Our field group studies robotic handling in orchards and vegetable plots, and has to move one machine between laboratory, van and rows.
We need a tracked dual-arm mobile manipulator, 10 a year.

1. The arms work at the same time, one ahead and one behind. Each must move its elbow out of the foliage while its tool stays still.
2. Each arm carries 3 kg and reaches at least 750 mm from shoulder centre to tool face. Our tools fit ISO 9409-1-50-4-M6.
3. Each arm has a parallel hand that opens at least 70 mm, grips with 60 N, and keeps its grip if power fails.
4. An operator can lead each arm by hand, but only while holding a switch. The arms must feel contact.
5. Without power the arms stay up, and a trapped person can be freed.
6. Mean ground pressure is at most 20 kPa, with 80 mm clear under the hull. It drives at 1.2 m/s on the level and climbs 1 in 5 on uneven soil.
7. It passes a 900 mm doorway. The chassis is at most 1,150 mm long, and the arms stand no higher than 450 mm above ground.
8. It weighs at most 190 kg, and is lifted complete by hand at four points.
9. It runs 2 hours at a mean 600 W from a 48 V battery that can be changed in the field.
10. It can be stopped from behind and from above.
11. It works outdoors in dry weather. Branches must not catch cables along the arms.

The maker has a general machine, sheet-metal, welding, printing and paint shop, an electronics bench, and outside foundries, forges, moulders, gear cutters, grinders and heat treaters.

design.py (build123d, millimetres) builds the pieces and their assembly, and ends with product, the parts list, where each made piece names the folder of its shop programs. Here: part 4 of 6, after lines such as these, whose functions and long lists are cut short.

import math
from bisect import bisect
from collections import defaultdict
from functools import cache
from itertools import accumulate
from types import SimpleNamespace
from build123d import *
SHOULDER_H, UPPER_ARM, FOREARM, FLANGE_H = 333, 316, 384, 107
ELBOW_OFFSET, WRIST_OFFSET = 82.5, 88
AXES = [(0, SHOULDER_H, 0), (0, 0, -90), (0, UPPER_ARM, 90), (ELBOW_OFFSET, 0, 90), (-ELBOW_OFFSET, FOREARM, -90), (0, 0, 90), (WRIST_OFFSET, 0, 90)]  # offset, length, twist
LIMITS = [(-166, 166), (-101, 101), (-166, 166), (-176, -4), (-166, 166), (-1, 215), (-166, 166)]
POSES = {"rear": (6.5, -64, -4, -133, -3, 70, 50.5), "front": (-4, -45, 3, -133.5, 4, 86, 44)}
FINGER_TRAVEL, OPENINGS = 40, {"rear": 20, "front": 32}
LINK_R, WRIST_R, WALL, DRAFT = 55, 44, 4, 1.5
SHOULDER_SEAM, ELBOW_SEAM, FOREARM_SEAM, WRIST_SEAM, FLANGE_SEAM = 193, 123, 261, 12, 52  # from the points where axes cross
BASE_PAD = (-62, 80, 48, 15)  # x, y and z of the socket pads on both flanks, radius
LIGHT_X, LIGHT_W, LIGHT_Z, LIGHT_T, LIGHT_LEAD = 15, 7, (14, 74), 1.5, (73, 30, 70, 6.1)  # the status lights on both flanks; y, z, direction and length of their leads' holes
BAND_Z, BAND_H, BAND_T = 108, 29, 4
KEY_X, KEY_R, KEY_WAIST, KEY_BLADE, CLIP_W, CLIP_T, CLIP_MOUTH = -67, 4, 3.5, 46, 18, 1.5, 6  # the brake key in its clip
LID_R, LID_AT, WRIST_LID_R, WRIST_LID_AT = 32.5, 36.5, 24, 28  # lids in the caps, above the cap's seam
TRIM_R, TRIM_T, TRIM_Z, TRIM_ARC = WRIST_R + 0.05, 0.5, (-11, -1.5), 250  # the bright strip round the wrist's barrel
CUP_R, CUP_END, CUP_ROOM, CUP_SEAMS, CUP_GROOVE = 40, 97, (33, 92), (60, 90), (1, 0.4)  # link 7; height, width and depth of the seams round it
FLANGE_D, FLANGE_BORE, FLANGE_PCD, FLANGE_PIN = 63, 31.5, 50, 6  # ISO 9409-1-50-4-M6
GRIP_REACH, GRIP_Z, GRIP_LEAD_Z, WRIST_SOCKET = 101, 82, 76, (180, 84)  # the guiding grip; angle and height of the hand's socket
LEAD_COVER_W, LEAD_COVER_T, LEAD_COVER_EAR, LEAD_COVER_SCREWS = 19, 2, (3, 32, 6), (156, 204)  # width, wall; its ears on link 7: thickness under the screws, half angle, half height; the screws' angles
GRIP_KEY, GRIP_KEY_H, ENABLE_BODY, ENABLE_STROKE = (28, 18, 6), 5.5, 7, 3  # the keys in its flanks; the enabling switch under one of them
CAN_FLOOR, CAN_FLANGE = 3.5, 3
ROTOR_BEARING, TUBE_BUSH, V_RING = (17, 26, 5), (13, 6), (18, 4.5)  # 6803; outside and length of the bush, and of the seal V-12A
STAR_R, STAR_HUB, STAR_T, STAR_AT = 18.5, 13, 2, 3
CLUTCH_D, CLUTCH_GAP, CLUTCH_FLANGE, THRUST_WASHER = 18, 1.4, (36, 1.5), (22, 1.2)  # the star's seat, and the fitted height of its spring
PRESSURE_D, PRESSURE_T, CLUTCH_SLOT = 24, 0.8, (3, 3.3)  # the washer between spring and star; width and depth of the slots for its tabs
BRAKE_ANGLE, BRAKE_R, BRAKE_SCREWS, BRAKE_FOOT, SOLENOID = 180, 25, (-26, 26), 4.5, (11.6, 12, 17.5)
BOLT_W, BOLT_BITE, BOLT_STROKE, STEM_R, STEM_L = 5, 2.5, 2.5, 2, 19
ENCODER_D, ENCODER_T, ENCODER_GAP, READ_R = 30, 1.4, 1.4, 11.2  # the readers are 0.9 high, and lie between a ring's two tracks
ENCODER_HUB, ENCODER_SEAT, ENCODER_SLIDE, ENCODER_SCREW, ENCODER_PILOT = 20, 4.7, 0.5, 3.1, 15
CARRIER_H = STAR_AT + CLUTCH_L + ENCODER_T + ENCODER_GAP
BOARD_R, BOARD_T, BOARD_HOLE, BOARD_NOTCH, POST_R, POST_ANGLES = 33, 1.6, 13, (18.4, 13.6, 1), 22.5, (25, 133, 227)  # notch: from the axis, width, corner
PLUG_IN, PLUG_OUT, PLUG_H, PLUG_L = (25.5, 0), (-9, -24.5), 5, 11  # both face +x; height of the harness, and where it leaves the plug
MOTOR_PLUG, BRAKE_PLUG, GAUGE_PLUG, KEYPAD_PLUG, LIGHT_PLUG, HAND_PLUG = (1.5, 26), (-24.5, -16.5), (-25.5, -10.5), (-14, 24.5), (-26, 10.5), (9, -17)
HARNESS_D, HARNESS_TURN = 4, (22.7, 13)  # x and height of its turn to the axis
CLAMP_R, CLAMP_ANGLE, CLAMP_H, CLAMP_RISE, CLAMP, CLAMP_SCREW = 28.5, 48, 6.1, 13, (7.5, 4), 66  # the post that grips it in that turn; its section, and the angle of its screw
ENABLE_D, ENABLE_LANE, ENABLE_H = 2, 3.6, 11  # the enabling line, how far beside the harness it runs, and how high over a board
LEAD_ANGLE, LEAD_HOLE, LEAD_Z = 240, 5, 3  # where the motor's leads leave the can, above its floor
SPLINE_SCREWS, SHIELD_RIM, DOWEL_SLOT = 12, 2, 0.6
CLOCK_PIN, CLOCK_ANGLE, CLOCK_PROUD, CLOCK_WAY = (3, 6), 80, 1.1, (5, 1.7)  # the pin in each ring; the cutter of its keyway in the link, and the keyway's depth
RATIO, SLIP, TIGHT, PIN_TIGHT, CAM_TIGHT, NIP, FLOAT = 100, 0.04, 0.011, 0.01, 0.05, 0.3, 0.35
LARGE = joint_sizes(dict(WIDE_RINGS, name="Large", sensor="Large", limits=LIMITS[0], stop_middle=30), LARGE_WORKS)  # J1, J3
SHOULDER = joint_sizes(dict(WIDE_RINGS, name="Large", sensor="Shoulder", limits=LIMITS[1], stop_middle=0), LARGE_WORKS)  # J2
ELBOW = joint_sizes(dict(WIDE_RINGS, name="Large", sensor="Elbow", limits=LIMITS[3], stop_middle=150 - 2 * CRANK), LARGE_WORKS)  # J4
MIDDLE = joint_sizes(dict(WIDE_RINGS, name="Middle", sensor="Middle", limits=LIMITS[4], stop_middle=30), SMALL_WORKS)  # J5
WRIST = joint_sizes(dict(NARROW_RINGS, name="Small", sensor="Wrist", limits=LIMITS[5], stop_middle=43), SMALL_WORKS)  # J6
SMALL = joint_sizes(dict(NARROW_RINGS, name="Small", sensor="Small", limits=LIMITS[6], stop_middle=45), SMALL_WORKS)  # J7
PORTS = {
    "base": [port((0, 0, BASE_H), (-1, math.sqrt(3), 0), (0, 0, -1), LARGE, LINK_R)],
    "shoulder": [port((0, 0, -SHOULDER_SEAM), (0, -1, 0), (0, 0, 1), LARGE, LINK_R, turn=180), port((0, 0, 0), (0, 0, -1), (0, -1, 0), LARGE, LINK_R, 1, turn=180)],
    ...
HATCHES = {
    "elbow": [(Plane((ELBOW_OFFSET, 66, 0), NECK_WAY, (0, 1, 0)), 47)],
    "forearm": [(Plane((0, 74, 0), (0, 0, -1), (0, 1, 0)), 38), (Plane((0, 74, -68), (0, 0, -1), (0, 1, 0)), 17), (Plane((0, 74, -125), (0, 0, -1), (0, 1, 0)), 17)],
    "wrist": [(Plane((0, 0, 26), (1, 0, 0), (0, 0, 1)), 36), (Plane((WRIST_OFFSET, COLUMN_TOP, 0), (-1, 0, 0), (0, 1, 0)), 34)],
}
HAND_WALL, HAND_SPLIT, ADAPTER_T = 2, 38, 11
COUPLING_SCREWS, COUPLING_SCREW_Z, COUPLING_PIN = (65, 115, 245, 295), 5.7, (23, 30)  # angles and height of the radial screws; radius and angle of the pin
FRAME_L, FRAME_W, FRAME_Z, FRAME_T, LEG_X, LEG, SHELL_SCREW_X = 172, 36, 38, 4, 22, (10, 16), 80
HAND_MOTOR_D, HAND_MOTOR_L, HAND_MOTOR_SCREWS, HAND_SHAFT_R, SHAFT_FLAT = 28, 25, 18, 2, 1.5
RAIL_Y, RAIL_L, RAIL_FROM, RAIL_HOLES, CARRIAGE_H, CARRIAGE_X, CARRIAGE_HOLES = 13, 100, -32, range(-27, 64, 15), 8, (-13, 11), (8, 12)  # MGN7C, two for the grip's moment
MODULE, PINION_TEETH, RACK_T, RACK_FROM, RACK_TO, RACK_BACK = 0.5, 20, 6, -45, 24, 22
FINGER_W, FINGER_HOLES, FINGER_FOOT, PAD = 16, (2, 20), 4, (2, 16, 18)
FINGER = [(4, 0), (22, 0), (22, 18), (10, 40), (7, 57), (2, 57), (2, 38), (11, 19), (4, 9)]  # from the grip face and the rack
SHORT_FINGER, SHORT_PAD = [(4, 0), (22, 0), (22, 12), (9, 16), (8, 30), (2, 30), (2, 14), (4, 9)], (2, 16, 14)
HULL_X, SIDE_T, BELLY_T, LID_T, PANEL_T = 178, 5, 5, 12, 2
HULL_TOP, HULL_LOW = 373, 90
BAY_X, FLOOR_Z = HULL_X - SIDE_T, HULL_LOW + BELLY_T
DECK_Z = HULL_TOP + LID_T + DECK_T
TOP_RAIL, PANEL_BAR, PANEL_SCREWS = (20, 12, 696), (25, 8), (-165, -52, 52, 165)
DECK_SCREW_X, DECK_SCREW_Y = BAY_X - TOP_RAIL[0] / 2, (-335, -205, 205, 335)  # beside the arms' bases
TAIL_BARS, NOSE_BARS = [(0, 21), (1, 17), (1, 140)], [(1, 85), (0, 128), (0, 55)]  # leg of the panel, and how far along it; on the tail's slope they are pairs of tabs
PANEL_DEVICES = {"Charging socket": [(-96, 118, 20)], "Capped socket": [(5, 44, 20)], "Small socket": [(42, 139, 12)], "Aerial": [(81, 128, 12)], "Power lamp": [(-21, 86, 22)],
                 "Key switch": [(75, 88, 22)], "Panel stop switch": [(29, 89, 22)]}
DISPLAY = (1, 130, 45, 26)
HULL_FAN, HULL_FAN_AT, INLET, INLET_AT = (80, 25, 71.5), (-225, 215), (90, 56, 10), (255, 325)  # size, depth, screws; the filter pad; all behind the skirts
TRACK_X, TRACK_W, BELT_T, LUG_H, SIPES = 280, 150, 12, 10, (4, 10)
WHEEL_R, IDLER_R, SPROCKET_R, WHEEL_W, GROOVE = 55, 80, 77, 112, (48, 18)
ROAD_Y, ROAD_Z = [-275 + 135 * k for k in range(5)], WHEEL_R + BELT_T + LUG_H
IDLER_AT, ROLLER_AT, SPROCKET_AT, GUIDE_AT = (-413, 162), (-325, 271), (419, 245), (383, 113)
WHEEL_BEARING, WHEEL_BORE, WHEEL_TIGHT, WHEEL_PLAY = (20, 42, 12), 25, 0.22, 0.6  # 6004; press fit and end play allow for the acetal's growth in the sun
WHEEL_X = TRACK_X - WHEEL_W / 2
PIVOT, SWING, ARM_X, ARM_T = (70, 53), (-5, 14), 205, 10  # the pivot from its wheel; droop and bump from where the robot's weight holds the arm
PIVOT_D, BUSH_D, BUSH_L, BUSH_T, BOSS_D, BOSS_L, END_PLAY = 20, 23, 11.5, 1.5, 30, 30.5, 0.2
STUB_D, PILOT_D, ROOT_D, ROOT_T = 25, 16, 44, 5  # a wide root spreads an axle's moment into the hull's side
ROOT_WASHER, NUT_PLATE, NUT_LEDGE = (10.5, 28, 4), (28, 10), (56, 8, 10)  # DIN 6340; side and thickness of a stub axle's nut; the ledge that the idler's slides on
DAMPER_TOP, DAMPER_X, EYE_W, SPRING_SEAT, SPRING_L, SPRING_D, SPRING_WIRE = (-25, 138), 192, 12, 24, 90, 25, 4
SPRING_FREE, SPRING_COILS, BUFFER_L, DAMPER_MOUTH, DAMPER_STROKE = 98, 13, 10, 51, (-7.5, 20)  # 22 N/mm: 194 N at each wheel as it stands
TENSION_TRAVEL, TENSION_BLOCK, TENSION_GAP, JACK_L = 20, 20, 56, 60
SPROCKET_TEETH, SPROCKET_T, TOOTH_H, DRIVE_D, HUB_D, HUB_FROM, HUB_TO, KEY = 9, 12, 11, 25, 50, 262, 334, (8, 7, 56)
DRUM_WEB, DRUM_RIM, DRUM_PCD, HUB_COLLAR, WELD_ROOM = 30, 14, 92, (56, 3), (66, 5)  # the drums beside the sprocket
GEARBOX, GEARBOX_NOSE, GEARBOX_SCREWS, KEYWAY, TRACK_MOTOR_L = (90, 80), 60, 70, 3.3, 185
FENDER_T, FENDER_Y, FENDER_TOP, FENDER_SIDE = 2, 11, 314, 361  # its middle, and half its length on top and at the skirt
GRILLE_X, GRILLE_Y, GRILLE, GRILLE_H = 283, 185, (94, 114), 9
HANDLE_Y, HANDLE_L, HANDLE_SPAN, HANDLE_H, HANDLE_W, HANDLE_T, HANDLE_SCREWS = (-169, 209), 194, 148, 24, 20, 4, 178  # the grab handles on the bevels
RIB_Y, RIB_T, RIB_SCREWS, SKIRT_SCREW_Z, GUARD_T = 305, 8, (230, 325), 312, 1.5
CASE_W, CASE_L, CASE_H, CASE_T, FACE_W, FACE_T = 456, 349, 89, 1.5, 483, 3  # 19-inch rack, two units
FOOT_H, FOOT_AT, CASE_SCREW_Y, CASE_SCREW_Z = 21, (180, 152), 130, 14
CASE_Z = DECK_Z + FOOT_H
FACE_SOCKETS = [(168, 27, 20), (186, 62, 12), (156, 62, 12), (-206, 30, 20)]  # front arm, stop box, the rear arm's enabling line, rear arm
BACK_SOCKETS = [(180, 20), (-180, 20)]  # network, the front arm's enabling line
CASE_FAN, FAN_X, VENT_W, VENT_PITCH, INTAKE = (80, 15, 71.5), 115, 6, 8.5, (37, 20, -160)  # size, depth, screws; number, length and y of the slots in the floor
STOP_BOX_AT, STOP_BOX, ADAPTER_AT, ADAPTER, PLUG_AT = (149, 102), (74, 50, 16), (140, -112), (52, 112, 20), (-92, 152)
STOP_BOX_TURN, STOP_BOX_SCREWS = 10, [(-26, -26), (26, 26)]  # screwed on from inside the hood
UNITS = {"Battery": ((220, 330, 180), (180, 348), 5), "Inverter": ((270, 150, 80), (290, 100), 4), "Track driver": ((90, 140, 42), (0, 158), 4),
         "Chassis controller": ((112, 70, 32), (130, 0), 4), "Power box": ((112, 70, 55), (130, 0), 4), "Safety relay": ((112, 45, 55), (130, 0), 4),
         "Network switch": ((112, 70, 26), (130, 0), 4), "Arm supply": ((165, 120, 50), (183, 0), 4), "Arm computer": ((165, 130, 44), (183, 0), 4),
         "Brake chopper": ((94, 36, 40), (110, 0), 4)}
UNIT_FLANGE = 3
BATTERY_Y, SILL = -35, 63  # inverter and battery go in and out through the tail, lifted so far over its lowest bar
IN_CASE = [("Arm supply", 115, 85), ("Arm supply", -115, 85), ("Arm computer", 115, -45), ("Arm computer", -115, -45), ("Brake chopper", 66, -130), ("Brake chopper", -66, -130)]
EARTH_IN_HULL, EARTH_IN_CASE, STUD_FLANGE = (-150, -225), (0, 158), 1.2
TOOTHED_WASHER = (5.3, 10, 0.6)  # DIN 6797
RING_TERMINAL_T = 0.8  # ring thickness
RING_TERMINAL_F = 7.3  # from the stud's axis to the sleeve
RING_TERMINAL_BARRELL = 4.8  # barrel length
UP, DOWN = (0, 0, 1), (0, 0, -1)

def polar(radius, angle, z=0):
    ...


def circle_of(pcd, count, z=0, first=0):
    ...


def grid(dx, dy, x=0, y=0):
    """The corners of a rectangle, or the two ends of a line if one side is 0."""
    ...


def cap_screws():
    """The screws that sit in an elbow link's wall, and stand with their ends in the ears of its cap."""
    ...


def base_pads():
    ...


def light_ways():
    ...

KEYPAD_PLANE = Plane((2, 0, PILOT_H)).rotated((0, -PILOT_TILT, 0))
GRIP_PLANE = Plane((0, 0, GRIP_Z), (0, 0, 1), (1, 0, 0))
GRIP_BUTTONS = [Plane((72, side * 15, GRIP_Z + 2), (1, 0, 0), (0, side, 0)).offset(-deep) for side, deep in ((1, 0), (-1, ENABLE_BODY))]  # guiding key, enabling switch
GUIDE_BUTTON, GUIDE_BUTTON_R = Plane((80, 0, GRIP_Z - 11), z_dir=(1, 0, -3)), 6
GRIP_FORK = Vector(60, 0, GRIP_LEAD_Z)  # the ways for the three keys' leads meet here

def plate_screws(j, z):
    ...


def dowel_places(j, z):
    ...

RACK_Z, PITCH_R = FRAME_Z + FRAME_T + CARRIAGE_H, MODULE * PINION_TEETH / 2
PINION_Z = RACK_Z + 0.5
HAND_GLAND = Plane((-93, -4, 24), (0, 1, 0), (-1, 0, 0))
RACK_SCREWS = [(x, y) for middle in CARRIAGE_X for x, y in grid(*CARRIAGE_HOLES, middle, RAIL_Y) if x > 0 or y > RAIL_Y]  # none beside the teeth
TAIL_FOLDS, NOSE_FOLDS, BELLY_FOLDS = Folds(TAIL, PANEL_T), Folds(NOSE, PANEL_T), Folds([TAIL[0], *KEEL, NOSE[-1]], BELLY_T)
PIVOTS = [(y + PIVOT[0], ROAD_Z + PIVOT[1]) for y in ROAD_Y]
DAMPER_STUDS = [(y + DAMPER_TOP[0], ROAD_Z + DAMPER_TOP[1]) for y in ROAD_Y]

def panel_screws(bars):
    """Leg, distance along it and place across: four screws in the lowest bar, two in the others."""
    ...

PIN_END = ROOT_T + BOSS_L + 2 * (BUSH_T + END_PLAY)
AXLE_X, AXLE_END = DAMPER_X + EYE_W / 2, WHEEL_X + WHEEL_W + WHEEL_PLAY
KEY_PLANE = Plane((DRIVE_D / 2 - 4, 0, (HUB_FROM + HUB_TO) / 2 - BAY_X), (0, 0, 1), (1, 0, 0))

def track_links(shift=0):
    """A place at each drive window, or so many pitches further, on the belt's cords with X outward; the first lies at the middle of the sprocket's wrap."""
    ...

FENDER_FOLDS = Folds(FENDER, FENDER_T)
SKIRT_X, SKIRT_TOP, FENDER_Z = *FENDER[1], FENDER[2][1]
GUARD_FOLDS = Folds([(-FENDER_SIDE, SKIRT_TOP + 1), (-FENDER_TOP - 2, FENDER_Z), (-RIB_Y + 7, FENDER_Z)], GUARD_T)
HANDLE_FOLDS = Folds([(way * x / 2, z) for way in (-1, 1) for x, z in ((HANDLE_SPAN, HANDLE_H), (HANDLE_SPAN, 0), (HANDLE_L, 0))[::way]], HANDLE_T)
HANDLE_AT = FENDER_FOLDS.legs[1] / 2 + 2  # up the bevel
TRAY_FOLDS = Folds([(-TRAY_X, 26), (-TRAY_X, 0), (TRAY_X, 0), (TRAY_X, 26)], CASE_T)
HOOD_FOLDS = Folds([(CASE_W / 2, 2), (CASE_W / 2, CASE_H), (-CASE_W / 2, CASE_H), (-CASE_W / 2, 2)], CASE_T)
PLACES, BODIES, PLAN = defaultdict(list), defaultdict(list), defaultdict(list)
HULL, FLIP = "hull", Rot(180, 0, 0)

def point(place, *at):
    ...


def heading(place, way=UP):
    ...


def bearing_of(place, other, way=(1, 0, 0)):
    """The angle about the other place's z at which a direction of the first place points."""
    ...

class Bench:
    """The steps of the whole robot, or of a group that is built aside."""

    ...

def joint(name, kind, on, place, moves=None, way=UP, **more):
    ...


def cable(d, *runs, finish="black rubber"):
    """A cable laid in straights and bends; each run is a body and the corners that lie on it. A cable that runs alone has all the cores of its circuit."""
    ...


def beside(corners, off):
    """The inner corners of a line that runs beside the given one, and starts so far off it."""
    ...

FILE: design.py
def lay_leads(j, fixed, output, on, moves):
    """The leads of motor and brake go to their plugs at the board's edge; that of the gauges comes down the cable tube."""
    board, z, between = fixed * Pos(0, 0, j.board) * FLIP, j.floor + LEAD_Z, 360 / j.cup_screws[0]
    down_to = lambda plug, high, low: [point(board, *plug, high), point(board, *plug, low)]
    motor = [polar(j.stator / 2 - 2.3, LEAD_ANGLE, z), polar(j.stator / 2 + 9, LEAD_ANGLE, z)]
    for phase in (-1, 0, 1):
        mouth = [point(board, MOTOR_PLUG[0] + 4 * phase, MOTOR_PLUG[1] + out, -1) for out in (j.stator / 2 - 17.5, 3.5)]
        cable(1.2, (on, [point(fixed, p + polar(1.25 * phase, LEAD_ANGLE + 90)) for p in motor] + mouth))
    for pole in (-0.5, 0.5):
        start = [point(board, pole - BRAKE_R - 4.5, 1.5 - SOLENOID[1] / 2, high) for high in (SOLENOID[2] - CARRIER_H, 11)]
        cable(0.8, (on, start + down_to((BRAKE_PLUG[0] + pole, BRAKE_PLUG[1]), 11, 6.5)))
    foil, gap = j.rim + j.web + 0.9, between * (bearing_of(board, output, (0, -1, 0)) // between + 0.5)
    gauge = [polar(j.bearing[0] / 2 + 1.5, gap, foil), polar(3.8, gap, foil + 2.5), polar(3.8, gap, j.board - 13)]
    cable(1, (moves, [point(output, p) for p in gauge]), (on, down_to(GAUGE_PLUG, 12, 6.5)))


def cartridge(name, j, fixed, output, on, moves):
    """One joint unit, built on the bench. fixed and output: the places of its housing and of its torque sensor."""
    bench, spins, size = Bench(name + " cartridge", on), name + " rotor", j.works
    at, out = lambda z: fixed * Pos(0, 0, z), lambda z: output * Pos(0, 0, z)
    count, pcd, m, length = j.cup_screws
    pin = Rot(0, 0, CLOCK_ANGLE) * Pos(j.seat / 2 + CLOCK_PROUD - CLOCK_PIN[1], 0, 0) * Rot(0, 90, 0)

    shell = bench.put(f"{j.name} housing", fixed)
    bench.put("Clocking pin", at(-j.screws_at) * pin, travel=15, press=shell)
    bench.unit(f"{size} roller bearing outer ring", f"{size} roller bearing inner ring", at(j.under), (on, moves))
    bench.put(f"{size} bearing plate", at(j.nose))
    bench.screws(f"Countersunk screw M{j.gear_screw}x10", fixed, plate_screws(j, j.nose + j.plate_t))
    pinned = Bench(name + " hub with dowels", moves)
    hub = pinned.put(f"{size} output hub", out(j.cup))
    for place in dowel_places(j, j.cup - j.boss[1] - 3):
        pinned.put(f"{size} dowel", output * Pos(place), travel=40, press=hub)
    bench.fit(pinned, output, DOWN)
    cup = bench.put(f"{size} flexspline", out(j.cup), DOWN, body=moves)
    bench.put(f"{size} clamp ring", out(j.cup - j.boss[1] - j.clamp_t), DOWN, body=moves)
    sensor = bench.put(f"{j.sensor} torque sensor", output, body=moves)
    bench.put("Clocking pin", out(j.screws_at) * pin, travel=15, body=moves, press=sensor)
    bench.screws(f"Cap screw M{m}x{length}", output, circle_of(pcd, count, j.rim + j.web), 60, moves)
    bench.put(f"{size} strain gauge foil", out(j.rim + j.web), body=moves, glue=sensor)
    tube = bench.put(f"{size} cable tube", out(j.tube_end), DOWN, body=moves, glue=hub)
    bench.put("Shaft seal", out(j.spline), DOWN, body=moves, press=tube)
    bench.put(f"{size} circular spline", at(j.shield), DOWN)

    core = Bench(name + " rotor set", spins)
    shaft = core.put(f"{size} rotor shaft", at(j.shield))
    core.put("Tube bush", at(j.tip), DOWN, press=shaft)
    magnets = core.put(f"{size} motor rotor", at(j.stack_end), glue=shaft)
    front = core.unit("Rotor bearing outer ring", "Rotor bearing inner ring", at(j.shield - 1 - ROTOR_BEARING[2]), (on, spins))
    rear = core.unit("Rotor bearing outer ring", "Rotor bearing inner ring", at(j.floor - ROTOR_BEARING[2]), (on, spins), DOWN)
    core.put(f"{size} bearing shield", at(j.shield), body=on, glue=front[0])
    cam = core.put(f"{size} wave generator", at(j.shield + 0.5), press=shaft)
    bench.fit(core, fixed, DOWN)
    bench.screws(f"Button screw M{j.gear_screw}x{j.spline_screw}", at(j.shield - SHIELD_RIM) * FLIP, circle_of(j.spline_pcd, SPLINE_SCREWS, 0, 15), 70)

    motor = Bench(name + " stator set", on)
    can = motor.put(f"{size} motor can", at(j.back))
    coils = motor.put(f"{size} motor stator", at(j.stack_end), glue=can)
    motor.put("Lead bush", at(j.floor + LEAD_Z) * Rot(0, 0, LEAD_ANGLE) * Pos(j.stator / 2 + 3, 0, 0) * Rot(0, 90, 0), travel=20, glue=can)
    bench.fit(motor, fixed, DOWN)
    bench.screws("Cap screw M3x8", at(j.back - CAN_FLANGE) * FLIP, circle_of(j.can_pcd, 3, 0, -30), 60)
    PLAN["joins"] += [[front[1], shaft, "press"], [rear[1], shaft, "press"]]

    brake = at(j.floor - CAN_FLOOR) * Rot(0, 0, BRAKE_ANGLE)
    solenoid = bench.unit("Brake solenoid", "Brake bolt", brake, (on, name + " brake"), DOWN)
    bench.screws("Cap screw M3x8", brake * FLIP, [polar(POST_R, a, BRAKE_FOOT) for a in BRAKE_SCREWS])
    bench.put("Board carrier", at(j.floor - CAN_FLOOR), DOWN)
    bench.put("Harness post", at(j.floor - CAN_FLOOR), DOWN)
    bench.screws("Cap screw M3x8", at(j.floor - CAN_FLOOR) * FLIP, [polar(POST_R, -CLAMP_SCREW, BRAKE_FOOT)])
    bench.put("Thrust washer", at(j.star), DOWN, body=spins)
    clutch = Bench(name + " clutch set", spins)
    nut = clutch.put("Clutch hub", at(j.tail))
    clutch.put(f"{size} clutch spring", at(j.tail + CLUTCH_FLANGE[1]))
    presser = clutch.put("Pressure washer", at(j.star - STAR_T - PRESSURE_T))
    star = clutch.put("Brake star", at(j.star - STAR_T), body=name + " star")
    bench.fit(clutch, fixed, DOWN)
    bench.put("Motor encoder ring", at(j.tail - ENCODER_T), DOWN, body=spins, glue=[shaft, nut])
    bench.put("Driver board", at(j.board) * FLIP)
    bench.screws("Button screw M3x16", at(j.board) * FLIP, [polar(POST_R, -a, BOARD_T) for a in POST_ANGLES])
    disc = at(j.disc) * Rot(0, 0, -90)
    bench.put("Output encoder ring", disc, DOWN, body=moves)
    bench.put("Set screw M3x4", disc * Pos(ENCODER_HUB / 2, 0, -ENCODER_SCREW) * Rot(0, 90, 0), travel=30, body=moves)

    lay_leads(j, fixed, output, on, moves)
    joint(spins, "hinge", on, at(j.shield))
    joint(name + " star", "hinge", spins, at(j.star - STAR_T / 2), holds_by=[presser, star])
    joint(name + " brake", "slide", on, brake * Pos(BRAKE_R, 0, -CARRIER_H), way=DOWN, range=[0, BOLT_STROKE], holds_by=solenoid)
    rated, peak, speed = (87, 150, 150) if size == "Large" else (12, 36, 180)
    PLAN["couples"].append({"follows": spins, "drive": name, "ratio": -RATIO * round(Vector(heading(fixed)).dot(Vector(PLAN["axes"][-1]))), "between": [cam, cup], "unit": True})
    PLAN["drives"].append({"joint": name, "by": [coils, magnets], "rated": rated, "peak": peak, "speed": speed, "brake": True})
    return bench


def hand(bench, arm, place, body):
    opening, top = OPENINGS[arm], FRAME_Z + FRAME_T
    adapter = bench.put("Hand adapter", place, body=body)
    bench.put("Clocking pin", place * Pos(polar(*COUPLING_PIN, ADAPTER_T + 2 - CLOCK_PIN[1])), travel=15, body=body, press=adapter)
    bench.screws("Cap screw M6x20", place * Pos(0, 0, ADAPTER_T), grid(0, FLANGE_PCD), body=body)
    works = Bench(arm + " hand", body)
    works.put("Hand frame", place)
    turned = place * Rot(0, 0, -math.degrees(opening / PITCH_R))
    motor = works.unit("Hand gear motor", "Hand motor shaft", place * Pos(0, 0, FRAME_Z), (body, arm + " grip"), DOWN, moving_place=turned * Pos(0, 0, FRAME_Z))
    works.screws("Cap screw M3x8", place * Pos(0, 0, top), grid(HAND_MOTOR_SCREWS, 0))
    pinion = works.put("Pinion", turned * Pos(0, 0, PINION_Z), body=arm + " grip", glue=motor[1])
    halves = [(f"{arm} finger {k + 1}", place * Rot(0, 0, 180 * k)) for k in range(2)]
    for slide, half in halves:
        works.put("Guide rail", half * Pos(0, RAIL_Y, top))
        works.screws("Cap screw M2x6", half, [(x, RAIL_Y, top + 2.5) for x in RAIL_HOLES])
        for x in CARRIAGE_X:
            works.put("Guide carriage", half * Pos(opening + x, RAIL_Y, top), (1, 0, 0), body=slide)
    works.put("Hand coupling", place, DOWN)
    works.screws("Cap screw M4x30", place * Pos(0, 0, top), grid(2 * LEG_X, 0), 70)
    works.put("Hand upper shell", place, DOWN)
    joint(arm + " grip", "hinge", body, place * Pos(0, 0, RACK_Z), way=DOWN, range=[math.degrees(mm / PITCH_R) for mm in (-opening, FINGER_TRAVEL - opening)])
    for slide, half in halves:
        slider = half * Pos(opening, 0, RACK_Z)
        rack = works.put("Rack", slider, body=slide)
        works.screws("Countersunk screw M2x8", slider * Pos(0, 0, RACK_T - 0.2), RACK_SCREWS, body=slide)
        joint(slide, "slide", body, slider * Pos(CARRIAGE_X[1], RAIL_Y, -5), way=(1, 0, 0), range=[-opening, FINGER_TRAVEL - opening])
        PLAN["couples"].append({"follows": slide, "drive": arm + " grip", "ratio": math.radians(PITCH_R), "between": [rack, pinion]})
    piece, corners, pad = ("Short finger", SHORT_FINGER, SHORT_PAD) if arm == "rear" else ("Finger", FINGER, PAD)
    for slide, half in halves:
        heel = half * Pos(opening, 0, RACK_Z + RACK_T)
        jaw = works.put(piece, heel, body=slide)
        works.screws("Cap screw M3x8", heel, [(x, RAIL_Y, FINGER_FOOT) for x in FINGER_HOLES], 70, slide)
        works.put(piece + " pad", heel * Plane((pad[0], 0, corners[5][1] - pad[2] / 2), (0, 1, 0), (-1, 0, 0)).location, travel=10, body=slide, glue=jaw)
    works.put("Hand lower shell", place, body=body)
    works.screws("Tapping screw 2.9x16", place * Pos(0, 0, top + 3), grid(2 * SHELL_SCREW_X, 0), body=body)
    bench.fit(works, place)
    for angle in COUPLING_SCREWS:
        bench.put("Countersunk screw M3x20", place * Rot(0, 0, angle) * Pos(FLANGE_D / 2 - 0.3, 0, COUPLING_SCREW_Z) * Rot(0, 90, 0), travel=30, body=body)
    PLAN["drives"].append({"joint": arm + " grip", "by": motor, "rated": 0.7, "peak": 1.4, "speed": 570, "brake": True})


def build_base(bench, arm, foot):
    """The lights are fitted and wired while the base is still open underneath."""
    group = Bench(arm + " base with its lights")
    base = group.put("Arm base", foot)
    for way, side, piece in zip(light_ways(), (1, -1), ("Left status light", "Right status light")):
        group.put("Lead bush", foot * way.offset(-LIGHT_LEAD[3]).location * FLIP, travel=25, glue=base)
        group.onward((0, 0, -60))
        group.put(piece, foot, (0, side, 0), 20, glue=base)
    for pad in base_pads():
        group.put("Arm connector", foot * pad.location, travel=30)
    bench.fit(group, foot)
    return base

def build_arm(bench, arm, foot, base):
    frames = [foot]
    for (offset, length, twist), angle in zip(AXES, POSES[arm]):
        frames.append(frames[-1] * Rot(twist, 0, 0) * Pos(offset, 0, length) * Rot(0, 0, angle))
    bodies = [HULL, *(f"{arm} link {k}" for k in range(1, 8))]
    # piece, kind, place, the port that sits on the joint before it, and that joint
    links = [("Arm base", "base", foot, 1, None), ("Shoulder link", "shoulder", frames[1], 0, LARGE), ("Shoulder link", "shoulder", frames[2] * Rot(-90, 0, 0), 1, SHOULDER),
             ("Elbow link", "elbow", frames[3], 0, LARGE), ("Elbow link", "elbow", frames[4] * Rot(90, 0, 0) * Pos(-ELBOW_OFFSET, 0, 0), 1, ELBOW),
             ("Forearm", "forearm", frames[5], 0, MIDDLE), ("Wrist", "wrist", frames[6], 0, WRIST), ("Tool flange", "flange", frames[7] * Rot(0, 0, 45), 0, SMALL)]
    places, boards, castings = [row[2] for row in links], [], [base]
    for k, (before, (piece, kind, place, end, j)) in enumerate(zip(links, links[1:]), 1):
        name, seats = f"{arm} J{k}", [(before[2], PORTS[before[1]][1 - before[3]]), (place, PORTS[kind][end])]
        fixed, output = (at * seat.plane.location for at, seat in seats)
        joint(name, "hinge", bodies[k - 1], Pos(output.position - frames[k].position) * frames[k], bodies[k], range=[limit - POSES[arm][k - 1] for limit in LIMITS[k - 1]])
        PLAN["axes"].append(heading(frames[k]))
        output = output * Rot(0, 0, seats[1][1].turn)  # the stop lug is in the middle of its groove at half the range
        bench.fit(cartridge(name, j, fixed * FLIP, output, bodies[k - 1], bodies[k]), output, travel=130)
        for side, (at, seat) in enumerate(seats):
            if side and k == 1:
                collar = foot * Pos(0, 0, BAND_Z)
                ring = bench.put("Base band", collar, travel=80, glue=base)
                bench.put("Badge", collar * Pos(LINK_R + BAND_T + 1.1, 0, BAND_H / 2) * Rot(0, 90, 0), travel=30, glue=ring)
                bench.put("Brake key", collar * Pos(KEY_X, 0, BAND_H / 2) * Rot(90, 0, 0), (-1, 0, 0), 20, snap=ring)
            if side and kind == "flange":
                cup = Bench(arm + " flange with its bush", bodies[k])
                castings.append(cup.put(piece, place))
                cup.put("Lead bush", place * Pos(CUP_ROOM[0] - 0.2, 0, GRIP_LEAD_Z) * Rot(0, -90, 0), travel=15, glue=castings[k])
                cup.onward(Vector(heading(place, DOWN)) * 60)
                bench.fit(cup, place, travel=60)
            elif side:
                castings.append(bench.put(piece, place, seat.plane.z_dir, 60, bodies[k]))
            for angle in seat.angles:
                bench.put(f"Countersunk screw M{j.screw}x12", at * seat.plane.location * Rot(0, 0, angle) * Pos(seat.radius - 0.3, 0, j.screws_at) * Rot(0, 90, 0), travel=20, body=bodies[k - 1 + side])
        boards.append(fixed * Pos(0, 0, -j.board))

    for k, piece in ((3, "Brake release lid"), (4, "Elbow lid")):
        cap = bench.put("Elbow cap", places[k], (0, 1, 0), 60, bodies[k], snap=castings[k])
        for head in cap_screws():
            bench.put("Button screw M3x10", places[k] * head.location, travel=20, body=bodies[k])
        bench.put(piece, places[k] * HATCHES["elbow"][0][0].offset(LID_AT - 2.5).location, travel=20, body=bodies[k], glue=cap)
    forearm, wrist, link = castings[5:]
    cover = bench.put("Forearm cover", places[5], (0, 1, 0), 60, bodies[5], snap=forearm)
    bench.put("Forearm inlay", places[5], (0, 1, 0), 50, bodies[5], glue=cover)
    side, top = (places[6] * plane.location for plane, _ in HATCHES["wrist"])
    trim = places[6] * Rot(0, 0, 180 - TRIM_ARC / 2) * Plane((TRIM_R + TRIM_T, 0, TRIM_Z[1]), (0, 1, 0), (-1, 0, 0)).location
    bench.put("Wrist trim", trim, (0, -1, 0), 50, bodies[6], glue=wrist)
    cap = bench.put("Wrist cap", side, travel=40, body=bodies[6], snap=wrist)
    bench.put("Wrist lid", side * Pos(0, 0, WRIST_LID_AT - 2.5), travel=20, body=bodies[6], glue=cap)
    head = bench.put("Pilot head", top, travel=40, body=bodies[6], snap=wrist)
    bench.put("Keypad", top * KEYPAD_PLANE.offset(-1.5).location, travel=20, body=bodies[6], glue=head)

    # Two wires with a spare turn go from board 1 to the left light, and on from its pads to the right one. Their bare ends pass the bushes from inside.
    left, right = (foot * way.location for way in light_ways())
    for pole in (-0.6, 0.6):
        slack = [point(foot, x, y, z + pole) for x, y, z in ((-20, 40, 20), (-70, 20, 20), (-70, -30, 20), (-20, -40, 24))]
        cable(0.8, (HULL, [point(left, pole, 0.9, 0.5), point(left, pole, 0.9, -22), *slack, *(point(boards[0], LIGHT_PLUG[0] + pole, LIGHT_PLUG[1], z) for z in (24, 6.5))]))
        cable(0.8, (HULL, [point(left, pole, -0.9, 0.5), point(left, pole, -0.9, -30), point(right, pole, 0, -30), point(right, pole, 0, 0.5)]))

    flange, tool = places[7], places[7] * Pos(0, 0, FLANGE_H)
    grip = bench.put("Guiding grip", flange, (1, 0, 0), 40, bodies[7])
    bench.screws("Cap screw M5x12", flange * GRIP_PLANE.location, [(0, 0, CUP_R + 6)], 80, bodies[7])
    pad, enable = (flange * plane.location for plane in GRIP_BUTTONS)
    bench.put("Grip pad", pad, travel=20, body=bodies[7], glue=grip)
    switch = bench.unit("Enabling switch", "Enabling key", enable, (bodies[7], arm + " enable"), travel=25)
    PLAN["joins"].append([switch[0], grip, "glue"])
    joint(arm + " enable", "slide", bodies[7], enable * Pos(0, 0, ENABLE_BODY - 2), range=[-ENABLE_STROKE, 0], holds_by=switch)
    bench.put("Guiding button", flange * GUIDE_BUTTON.location, travel=8, body=bodies[7], glue=grip)
    socket = flange * Rot(0, 0, WRIST_SOCKET[0]) * Pos(CUP_R, 0, WRIST_SOCKET[1]) * Rot(0, 90, 0)
    bench.put("Wrist plug", socket, travel=20, body=bodies[7])
    for k, key in ((-1, GUIDE_BUTTON), (1, GRIP_BUTTONS[0])):  # up J7's cable tube to the keypad's inputs
        lane = polar(4, 150 + 10 * k)
        in_grip = [point(flange, p) for p in (key.origin, GRIP_FORK + (0, 0.6 * k, 0.9), (CUP_ROOM[0] - 8, 0.6 * k, GRIP_LEAD_Z + 0.9))]
        cable(1, (bodies[7], [*in_grip, point(boards[6], lane + (0, 0, SMALL.board + FLANGE_SEAM - GRIP_LEAD_Z))]),
              (bodies[6], [point(boards[6], lane + (0, 0, 20)), point(top * KEYPAD_PLANE.location, 2 * k, -8, -1.5)]))
    bench.put("Flange pin", tool * Pos(polar(FLANGE_PCD / 2, -45, -9)), travel=20, body=bodies[7], press=link)
    hand(bench, arm, tool, bodies[7])
    bench.put("Lead cover", flange, (-1, 0, 0), 60, bodies[7])
    for angle in LEAD_COVER_SCREWS:
        bench.put("Cap screw M3x8", flange * Rot(0, 0, angle) * Pos(CUP_R + LEAD_COVER_EAR[0], 0, WRIST_SOCKET[1]) * Rot(0, 90, 0), travel=20, body=bodies[7])
    PLAN["tools"].append({"on": link, "at": list(tool.position), "payload_kg": 3})

    # The harness: from each board into its own cable tube, then through the next link to the next board.
    # Where no hatch lies over a board (J1, J2, J3, J5) it has a spare turn, and is plugged in before the cartridge goes into its seat.
    seat = lambda kind, end, *at: PORTS[kind][end].plane.from_local_coords(at)
    spare = lambda kind, end, z, rise: [seat(kind, end, x, y, z + rise * k / 4) for k, (x, y) in enumerate(((0, 0), (0, 28), (-28, 28), (-28, -26), (4, -26)))]
    ways = [[(BASE_PAD[0], 14 - BASE_PAD[1], BASE_PAD[2]), (BASE_PAD[0], -30, BASE_PAD[2]), (-112, -30, 42), (-112, 25, 42), (-75, 25, 45), (-50, 56, 48)],
            [*spare("shoulder", 0, 48, 8), (0, -58, -66), seat("shoulder", 1, 52, 0, 66)],
            [*spare("shoulder", 1, 50, 14), (0, -62, -80)],
            [(0, 0, -82), seat("elbow", 1, 62, 0, 46), seat("elbow", 1, 42, 0, 49)],
            [*spare("elbow", 1, 44, 6), seat("elbow", 1, 58, 0, 47)],
            [(0, 0, -205), (0, 59, -140), (0, 61, -92), (0, 81, -60)],
            [(0, 0, 20), (20, -13, 17), (44, -13, 15)]]
    turn, high = HARNESS_TURN
    into_tube = [(PLUG_OUT[0] + PLUG_L, PLUG_OUT[1], PLUG_H), (turn, PLUG_OUT[1], PLUG_H), (turn, 0, high), (turn + PLUG_OUT[1], 0, high)]
    leave = [[], *([point(board, p) for p in into_tube] for board in boards[:-1])]
    for k, board in enumerate(boards):
        arrive = [point(board, PLUG_IN[0] + x, 0, PLUG_H) for x in (18.5, 6)]
        cable(HARNESS_D, (bodies[max(k - 1, 0)], leave[k]), (bodies[k], [point(places[k], p) for p in ways[k]] + arrive))
    to_hand = [point(boards[6], p) for p in ((*HAND_PLUG, 6.5), (*HAND_PLUG, 17), (0, 0, 17))]
    cable(3, (bodies[6], to_hand), (bodies[7], [point(flange, 0, 0, WRIST_SOCKET[1]), point(socket, 0, 0, -8)]))

    # The enabling line runs beside the harness, from the base's second socket to the switch in the grip.
    runs = [(HULL, [point(foot, p) for p in ((BASE_PAD[0], BASE_PAD[1] - 14, BASE_PAD[2]), (BASE_PAD[0], 56, BASE_PAD[2]), (BASE_PAD[0], 35, 34), (-100, 10, 34), (-90, -15, 34), (-36, 36, 38))])]
    for k, board in enumerate(boards):
        if k:
            way = [leave[k][-1], *(point(places[k], p) for p in ways[k]), *(point(board, PLUG_IN[0] + x, 0, PLUG_H) for x in (18.5, 6))]
            runs.append((bodies[k], beside(way, Vector(heading(boards[k - 1], (0, ENABLE_LANE, 0))))[:-1] + [point(board, PLUG_IN[0] + 16, ENABLE_LANE + 1, PLUG_H)]))
        runs.append((bodies[k], [point(board, BOARD_R - 2, ENABLE_LANE + 2, ENABLE_H), point(board, 0, ENABLE_LANE, ENABLE_H)]))
    in_grip = [point(flange, p) for p in ((CUP_ROOM[0] - 8, 0, GRIP_LEAD_Z - 0.7), GRIP_FORK - (0, 0, 0.7), GRIP_BUTTONS[1].origin)]
    cable(ENABLE_D, *runs, (bodies[7], [point(boards[6], 0, ENABLE_LANE, SMALL.board + FLANGE_SEAM - GRIP_LEAD_Z), *in_grip]))

    cable(3, (bodies[6], [point(boards[6], *KEYPAD_PLUG, 5), point(boards[6], *KEYPAD_PLUG, 16), point(top * KEYPAD_PLANE.location, -8, -16, -14), point(top * KEYPAD_PLANE.location, -8, -16, -1.5)]))
    gland = tool * HAND_GLAND.location
    cable(HARNESS_D, (bodies[7], [point(socket, 0, 0, 32), point(socket, 0, 0, 50), point(tool, -110, -2, -14), point(gland, 0, 0, 20), point(gland, 0, 0, -4),
                                  point(tool, -72, -14, 24), point(tool, -8, -14, 24)]))


def on_side(side, x, y, z):
    """A place on the right (1) or left (-1) side with its z pointing outward and its x forward."""
    return Plane((side * x, y, z), (0, 1, 0), (side, 0, 0)).location


def fit_earth(bench, place, sheet, *way, onward=()):
    """A stud of its own on a sheet, and the earth wire from it."""
    bench.put("Earth stud", place, travel=20, weld=sheet)
    bench.onward(*onward)
    bench.unit("Ring terminal terminal", "Ring terminal sleeve", place * Pos(0, 0, STUD_FLANGE), (HULL, HULL), travel=20)
    bench.onward(*onward)
    bench.put("Toothed washer", place * Pos(0, 0, STUD_FLANGE + RING_TERMINAL_T), travel=20)
    bench.onward(*onward)
    bench.put("Earth nut", place * Pos(0, 0, STUD_FLANGE + RING_TERMINAL_T + TOOTHED_WASHER[2]), travel=20)
    bench.onward(*onward)
    cable(3, (HULL, [point(place, RING_TERMINAL_F + RING_TERMINAL_BARRELL, 0, STUD_FLANGE + 2), *way]), finish="#9ab81e plastic")


def fit_inside(bench, piece, side, at, **joins):
    """A piece on the inner face of a side plate."""
    place = on_side(side, BAY_X, *at) * FLIP
    bench.put(piece, place, travel=30, **joins)
    bench.through_top(place)


def build_hull(bench):
    belly = bench.put("Belly", BELLY_FOLDS.on())
    sides = [bench.put("Hull side", on_side(1, x, 0, 0), (0, 0, side), weld=belly) for side, x in ((1, BAY_X), (-1, -HULL_X))]
    for folds, bars in ((TAIL_FOLDS, TAIL_BARS[:1]), (NOSE_FOLDS, NOSE_BARS)):
        for leg, along in bars:
            bench.put("Panel bar", folds.on(leg, along), weld=sides)
    for side, plate in zip((1, -1), sides):
        for way in (1, -1):
            bench.put("Fender rib", Plane((0, FENDER_Y + way * RIB_Y + side * RIB_T / 2, 0), (side, 0, 0), (0, -side, 0)).location, (1, 0, 0), weld=plate)
        for y, z in DAMPER_STUDS:
            bench.put("Damper stud", on_side(side, HULL_X, y, z), weld=plate)
        bench.put("Tension block", on_side(side, HULL_X, IDLER_AT[0] + TENSION_GAP, IDLER_AT[1]), weld=plate)
        for leg, along in TAIL_BARS[1:]:
            bench.put("Panel tab", TAIL_FOLDS.on(leg, along) * Pos(0, side * PANEL_SCREWS[0], 0), weld=plate)
        for at in (ROLLER_AT, GUIDE_AT):
            fit_inside(bench, "Nut plate", side, at, weld=plate)
        fit_inside(bench, "Nut ledge", side, (IDLER_AT[0], IDLER_AT[1] - (NUT_PLATE[0] + NUT_LEDGE[1]) / 2 - 0.3), weld=plate)
    toe = BATTERY_Y + UNITS["Battery"][0][1] / 2 + 2
    bench.put("Battery keeper", Pos(0, toe + PANEL_BAR[0] / 2, FLOOR_Z + UNIT_FLANGE + 0.2), travel=HULL_TOP, weld=sides)
    for side, plate in zip((1, -1), sides):
        bench.put("Top rail", Pos(side * DECK_SCREW_X, 0, HULL_TOP), weld=plate)
    earth = Pos(*EARTH_IN_HULL, FLOOR_Z)
    fit_earth(bench, earth, belly, *[point(earth, p) for p in ((30, 0, STUD_FLANGE + 2), (30, 0, 30), (30, -20, 30))], onward=[(30, 0, 0), (0, 0, HULL_TOP)])  # to the inverter
    for side, plate in zip((1, -1), sides):
        fit_inside(bench, "Air filter", side, INLET_AT, glue=plate)


def fit_hull_fan(bench, side):
    """Air comes in through the filters beside the motors, and leaves beside the inverter."""
    bench.put("Hull fan", on_side(side, BAY_X, *HULL_FAN_AT) * FLIP, travel=30)
    bench.onward((0, 0, HULL_TOP))
    bench.screws("Tapping screw 4.2x13", on_side(side, HULL_X, *HULL_FAN_AT), grid(HULL_FAN[2], HULL_FAN[2]))


def fit_unit(bench, name, place):
    bench.put(name, place, travel=40)
    bench.through_top(place)
    bench.screws("Button screw M4x8", place * Pos(0, 0, UNIT_FLANGE), grid(*UNITS[name][1]), UNITS[name][0][2] + 12)
    bench.through_top(place)


def fit_through_tail(bench, name, place):
    battery = name == "Battery"
    bench.steps.append({"put": [bench.copy(name, place)], "path": [[0, -200, 0]] * battery + [[0, 0, SILL], [0, -500, 0]]})
    holes = [(x, y) for x, y in grid(*UNITS[name][1]) if y < 0 or not battery]
    for hole in holes:
        bench.screws("Cap screw M5x8" if battery else "Button screw M4x8", place * Pos(0, 0, UNIT_FLANGE), [hole], 25)
        bench.onward((0, -35, 0), (0, 0, SILL + 10), (0, -300, 0))


def fit_root_screw(bench, side, at):
    """Draws a pivot pin against the hull, from inside."""
    place = on_side(side, BAY_X, *at) * FLIP
    for piece, z in (("Root washer", 0), ("Cap screw M10x20", ROOT_WASHER[2])):
        bench.put(piece, place * Pos(0, 0, z), travel=30)
        bench.through_top(place)


def fit_wheel(bench, name, piece, place, carrier):
    group = Bench(name + " with bearings", name)
    tread = group.put(piece, place)
    for z, way in ((0, DOWN), (WHEEL_W - WHEEL_BEARING[2], UP)):
        outer, _ = group.unit("Wheel bearing outer ring", "Wheel bearing inner ring", place * Pos(0, 0, z), (name, carrier), way)
        PLAN["joins"].append([outer, tread, "press"])
    bench.fit(group, place)
    joint(name, "hinge", carrier, Pos(point(place, 0, 0, WHEEL_W / 2)), way=(-1, 0, 0))
    return tread


def build_drive(bench, side, drive):
    gearbox, tooth = on_side(side, BAY_X, *SPROCKET_AT), track_links()[0].position - Vector(SPROCKET_AT)
    shaft = gearbox * Rot(0, 0, side * math.degrees(math.atan2(tooth.Y, tooth.X)))
    motor = bench.unit("Track gear motor", "Track motor shaft", gearbox, (HULL, drive), DOWN, 170, shaft)
    bench.onward((0, -300, 0), (-side * 40, 0, 0), (0, 0, HULL_TOP))
    bench.screws("Hexagon bolt M8x16", gearbox * Pos(0, 0, SIDE_T), grid(GEARBOX_SCREWS, GEARBOX_SCREWS))
    bench.put("Drive key", shaft * KEY_PLANE.location, travel=30, body=drive)
    weldment = Bench(drive + " sprocket", drive)
    hub = weldment.put("Sprocket hub", shaft * Pos(0, 0, HUB_FROM - BAY_X))
    sprocket = weldment.put("Sprocket", shaft * Pos(0, 0, TRACK_X - SPROCKET_T / 2 - BAY_X), weld=hub)
    middle = shaft * Pos(0, 0, TRACK_X - BAY_X)
    for face in (middle * turn * Pos(0, 0, SPROCKET_T / 2) for turn in (Location(), FLIP)):
        weldment.put("Sprocket drum", face)
        weldment.screws("Axle washer", face, circle_of(DRUM_PCD, 3, DRUM_WEB, 30))
        weldment.screws("Hexagon bolt M8x40", face, circle_of(DRUM_PCD, 3, DRUM_WEB + 2, 30), 70)
    bench.fit(weldment, shaft)
    bench.put("Sprocket washer", shaft * Pos(0, 0, HUB_TO - BAY_X), body=drive)
    bench.screws("Hexagon bolt M8x16", shaft, [(0, 0, HUB_TO - BAY_X + 3)], body=drive)
    joint(drive, "hinge", HULL, Pos(side * TRACK_X, *SPROCKET_AT), way=(-1, 0, 0))
    PLAN["drives"].append({"joint": drive, "by": motor, "rated": 30, "peak": 60, "speed": 1000, "brake": True})
    return sprocket


def build_track(bench, side, label):
    drive, treads = label + " track", {}
    sprocket = build_drive(bench, side, drive)
    jack = on_side(side, HULL_X + TENSION_BLOCK / 2, *IDLER_AT) * Rot(0, 90, 0)  # pushes the idler's axle aft along its slot
    bench.put("Lock nut", jack * Pos(0, 0, TENSION_GAP + TENSION_BLOCK / 2), travel=10)
    bench.put("Hexagon bolt M8x60", jack * Pos(0, 0, ROOT_D / 2 + JACK_L), travel=55)
    fit_inside(bench, "Nut plate", side, IDLER_AT)
    for k, (y, pivot, stud) in enumerate(zip(ROAD_Y, PIVOTS, DAMPER_STUDS), 1):
        swing, tube, piston = (f"{label} {part} {k}" for part in ("swing arm", "damper tube", "damper rod"))
        root, group = on_side(side, HULL_X, *pivot), Bench(f"{label} arm set {k}", swing)
        boss = root * Pos(0, 0, ROOT_T + END_PLAY + BUSH_T)
        bench.put("Pivot pin", root)
        fit_root_screw(bench, side, pivot)
        arm = group.put("Swing arm", Plane((side * ARM_X, *pivot), (0, -PIVOT[0], -PIVOT[1]), (side, 0, 0)).location)
        sleeve = group.put("Pivot boss", boss, DOWN, weld=arm)
        group.put("Wheel axle", on_side(side, AXLE_X, y, ROAD_Z), weld=arm)
        for end in (boss * FLIP, boss * Pos(0, 0, BOSS_L)):
            group.put("Pivot bush", end, press=sleeve)
        strut, damper = Plane((side * DAMPER_X, y, ROAD_Z), (1, 0, 0), (0, *DAMPER_TOP)).location, Bench(f"{label} strut {k}", tube)
        damper.put("Damper tube", strut)
        spring = damper.put("Road spring", strut * Pos(0, 0, SPRING_SEAT), DOWN, body=HULL)
        damper.unit("Damper rod", "Damper buffer", strut, (piston, piston), DOWN, moving_place=strut * Pos(0, 0, SPRING_SEAT))
        group.fit(damper, boss, DOWN)
        group.put("Shoulder screw", on_side(side, AXLE_X, y, ROAD_Z) * FLIP)
        bench.fit(group, boss, travel=200)
        bench.put("Pivot washer", root * Pos(0, 0, PIN_END))
        bench.screws("Button screw M6x12", root, [(0, 0, PIN_END + 3)], 130)
        bench.put("Shoulder screw", on_side(side, DAMPER_X - EYE_W / 2, *stud))
        joint(swing, "hinge", HULL, Pos(point(boss, 0, 0, BOSS_L / 2)), way=(-1, 0, 0), range=list(SWING))
        joint(tube, "hinge", HULL, Pos(side * DAMPER_X, *stud), way=(1, 0, 0), range=[-8, 4])
        joint(piston, "slide", tube, strut * Pos(0, 0, 60), range=list(DAMPER_STROKE))
        PLAN["loops"].append({"between": [piston, swing], "at": list(strut.position), "axis": [1, 0, 0]})
        PLAN["springs"].append({"copy": spring, "from": [piston, list(point(strut, 0, 0, SPRING_SEAT))], "to": [tube, list(point(strut, 0, 0, SPRING_SEAT + SPRING_L))]})
        name = f"{label} road wheel {k}"
        treads[name] = fit_wheel(bench, name, "Road wheel", on_side(side, WHEEL_X, y, ROAD_Z), swing)
        bench.put("Axle washer", on_side(side, AXLE_END, y, ROAD_Z), body=swing)
        bench.put("Hexagon bolt M8x16", on_side(side, AXLE_END + 2, y, ROAD_Z), body=swing)

    def fit_stub(kind, piece, at, inward=None):
        """inward: the way by which the wheel clears the sprocket's teeth or the track's horns."""
        name, root = f"{label} {kind}", on_side(side, HULL_X, *at)
        group = Bench(name + " on its axle")
        group.put("Stub axle", root)
        treads[name] = fit_wheel(group, name, piece, on_side(side, WHEEL_X, *at), HULL)
        bench.fit(group, root, travel=SIDE_T if inward else 220)
        if inward:
            bench.onward(inward, (side * 220, 0, 0))
        bench.put("Root washer", on_side(side, AXLE_END, *at))
        bench.put("Hexagon bolt M10x180", on_side(side, AXLE_END + ROOT_WASHER[2], *at), travel=200)

    fit_stub("guide wheel", "Road wheel", GUIDE_AT, (0, 8, -17))
    fit_stub("idler", "Idler wheel", IDLER_AT)
    # Without the top roller, and with the jack screw backed off, the endless track has 50 mm of slack; its horns need 25 to pass over the idler.
    track = bench.copy("Rubber track", on_side(1, side * TRACK_X, 0, 0))
    bench.steps.append({"put": [track], "in_place": "wound"})
    fit_stub("top roller", "Road wheel", ROLLER_AT, (0, 38, -26))
    PLAN["couples"] += [{"follows": name, "drive": drive, "between": [tread, sprocket], "belt": track} for name, tread in treads.items()]


def build_fender(bench, side):
    across, label = (side, 0, 0), "Right" if side > 0 else "Left"
    skirt = on_side(1, side * (SKIRT_X - FENDER_T / 2), 0, 0)
    group = Bench(label.lower() + " fender with its handles")
    sheet = group.put(label + " fender", FENDER_FOLDS.on(across=across))
    for y in HANDLE_Y:
        bevel = Pos(0, y, 0) * FENDER_FOLDS.on(1, HANDLE_AT, across) * FLIP
        group.put("Grab handle", bevel * HANDLE_FOLDS.on(), travel=30)
        group.screws("Button screw M6x12", bevel * Pos(0, 0, HANDLE_T), grid(0, HANDLE_SCREWS))
        group.screws("Hexagon nut M6", bevel * Pos(0, 0, -FENDER_T) * FLIP, grid(0, HANDLE_SCREWS))
    bench.fit(group, Location(), travel=260)
    bench.screws("Button screw M4x10", on_side(side, SKIRT_X, FENDER_Y, SKIRT_SCREW_Z), grid(2 * RIB_Y, 0))
    for way in (1, -1):
        end = Pos(0, FENDER_Y, 0) * Rot(0, 0, 90 + 90 * way)
        bench.put("Right end guard" if side * way < 0 else "Left end guard", end * GUARD_FOLDS.on(), travel=40)
        bench.screws("Button screw M4x10", Pos(0, FENDER_Y + way * RIB_Y, FENDER_Z + GUARD_T), [(side * x, 0) for x in RIB_SCREWS])
        bench.put("Fender grille", Pos(side * GRILLE_X, FENDER_Y + way * GRILLE_Y, FENDER_Z), travel=20, glue=sheet)
    bench.put("Skirt pane", skirt * Pos(0, 0, side * (FENDER_T / 2 + 1) - 1), (0, 0, side), 20, glue=sheet)
    bench.put("Rear edging", skirt, (-0.8, -0.6, 0), 25, glue=sheet)
    bench.put("Front edging", skirt, (0.8, -0.6, 0), 25, glue=sheet)


def fit_device(bench, piece, place, hole, thickness, moving=None, body=None, rise=0):
    names = bench.unit(piece, moving, place, (HULL, body), moving_place=place * Pos(0, 0, rise)) if moving else bench.put(piece, place)
    bench.put(f"Panel nut M{hole}", place * Pos(0, 0, -thickness) * FLIP, travel=50)
    return names


def on_tail(x, along, *_):
    return TAIL_FOLDS.on(1, along) * Pos(0, -x, PANEL_T)


def build_panels(bench):
    tail = Bench("tail panel with its switches")
    sheet = tail.put("Tail panel", TAIL_FOLDS.on())
    tail.put("Voltage display", on_tail(*DISPLAY), snap=sheet)
    for piece, devices in PANEL_DEVICES.items():
        for device in devices:
            place = on_tail(*device)
            if piece == "Key switch":
                joint("key", "hinge", HULL, place, range=[0, 90], holds_by=fit_device(tail, piece, place, device[2], PANEL_T, "Switch key", "key"))
            elif piece == "Panel stop switch":
                joint("panel stop", "slide", HULL, place, range=[-4, 0], holds_by=fit_device(tail, piece, place, device[2], PANEL_T, "Panel stop button", "panel stop", 7))
            elif piece == "Power lamp":
                joint("reset", "slide", HULL, place, range=[-2, 0], holds_by=fit_device(tail, piece, place, device[2], PANEL_T, "Reset button", "reset"))
            else:
                fit_device(tail, piece, place, device[2], PANEL_T)
    bench.fit(tail, TAIL_FOLDS.on(1))
    bench.put("Nose panel", NOSE_FOLDS.on())
    for folds, bars in ((TAIL_FOLDS, TAIL_BARS), (NOSE_FOLDS, NOSE_BARS)):
        for leg in (0, 1):
            bench.screws("Button screw M4x10", folds.on(leg), [(along, y, PANEL_T) for on, along, y in panel_screws(bars) if on == leg])


def build_controller(bench):
    floor, roof, feet = Pos(0, 0, CASE_Z), CASE_Z + CASE_H, grid(2 * FOOT_AT[0], 2 * FOOT_AT[1])
    face, back = (floor * Plane.XZ.offset(y).location for y in (CASE_L / 2, -CASE_L / 2 - FACE_T))
    case = Bench("controller")
    tray = case.put("Controller tray", floor * TRAY_FOLDS.on(across=(1, 0, 0)))
    case.put("Controller face", face, weld=tray)
    case.put("Controller back", back, DOWN, weld=tray)
    earth = floor * Pos(*EARTH_IN_CASE, CASE_T)
    fit_earth(case, earth, tray, point(earth, 50, 0, STUD_FLANGE + 2), point(earth, 60, -13, 15))  # to a supply's earth terminal
    for x, z, hole in FACE_SOCKETS:
        fit_device(case, "Arm connector" if hole == 20 else "Small socket", face * Pos(x, z, FACE_T), hole, FACE_T)
    for at in BACK_SOCKETS:
        fit_device(case, "Small socket", back * Pos(*at, 0) * FLIP, 12, FACE_T)
    for x in (-FAN_X, FAN_X):
        case.put("Controller fan", back * Pos(x, CASE_H / 2, FACE_T))
        case.screws("Tapping screw 4.2x13", back * Pos(x, CASE_H / 2, 0) * FLIP, grid(CASE_FAN[2], CASE_FAN[2]))
    for name, x, y in IN_CASE:
        case.put(name, floor * Pos(x, y, CASE_T))
        case.screws("Tapping screw 4.2x9.5", floor * Pos(x, y, CASE_T + UNIT_FLANGE), grid(*UNITS[name][1]), 120)
    bench.screws("Controller foot", Pos(0, 0, DECK_Z), feet)
    bench.put("Cable duct", Pos(0, 0, DECK_Z))
    bench.fit(case, floor, travel=200)
    bench.screws("Tapping screw 4.8x32", floor * Pos(0, 0, CASE_T), feet, 120)
    cover, earth = Bench("hood with earth wire and stop box"), Pos(*EARTH_IN_CASE, roof - CASE_T) * FLIP
    hood = cover.put("Controller hood", floor * HOOD_FOLDS.on(across=(1, 0, 0)))
    fit_earth(cover, earth, hood, point(earth, 60, 0, STUD_FLANGE + 2), point(earth, 60, 30, 36))
    box = Pos(*STOP_BOX_AT, roof) * Rot(0, 0, STOP_BOX_TURN)
    top, collar = box * Pos(0, 0, STOP_BOX[1]), box * Pos(0, 0, STOP_BOX[1] + STOP_BOX[2] + 12)
    parts = cover.step([cover.copy("Stop box base", box), cover.copy("Stop box top", top), cover.copy("Emergency stop button", collar, "box stop")], box, travel=40)
    cover.screws("Tapping screw 4.2x13", box * FLIP, [(x, -y, CASE_T) for x, y in STOP_BOX_SCREWS])
    bench.fit(cover, floor, travel=200)
    for side in (1, -1):
        bench.screws("Tapping screw 4.2x9.5", on_side(side, CASE_W / 2, 0, CASE_Z + CASE_SCREW_Z), grid(2 * CASE_SCREW_Y, 0))
    joint("box stop", "slide", HULL, collar, range=[-4, 0], holds_by=parts[1:])
    bench.put("Power adapter", Pos(*ADAPTER_AT, roof) * Rot(0, 0, 9), travel=40, rests=hood)
    bench.put("Mains plug", Pos(*PLUG_AT, roof) * Rot(0, 0, -70), travel=40, rests=hood)
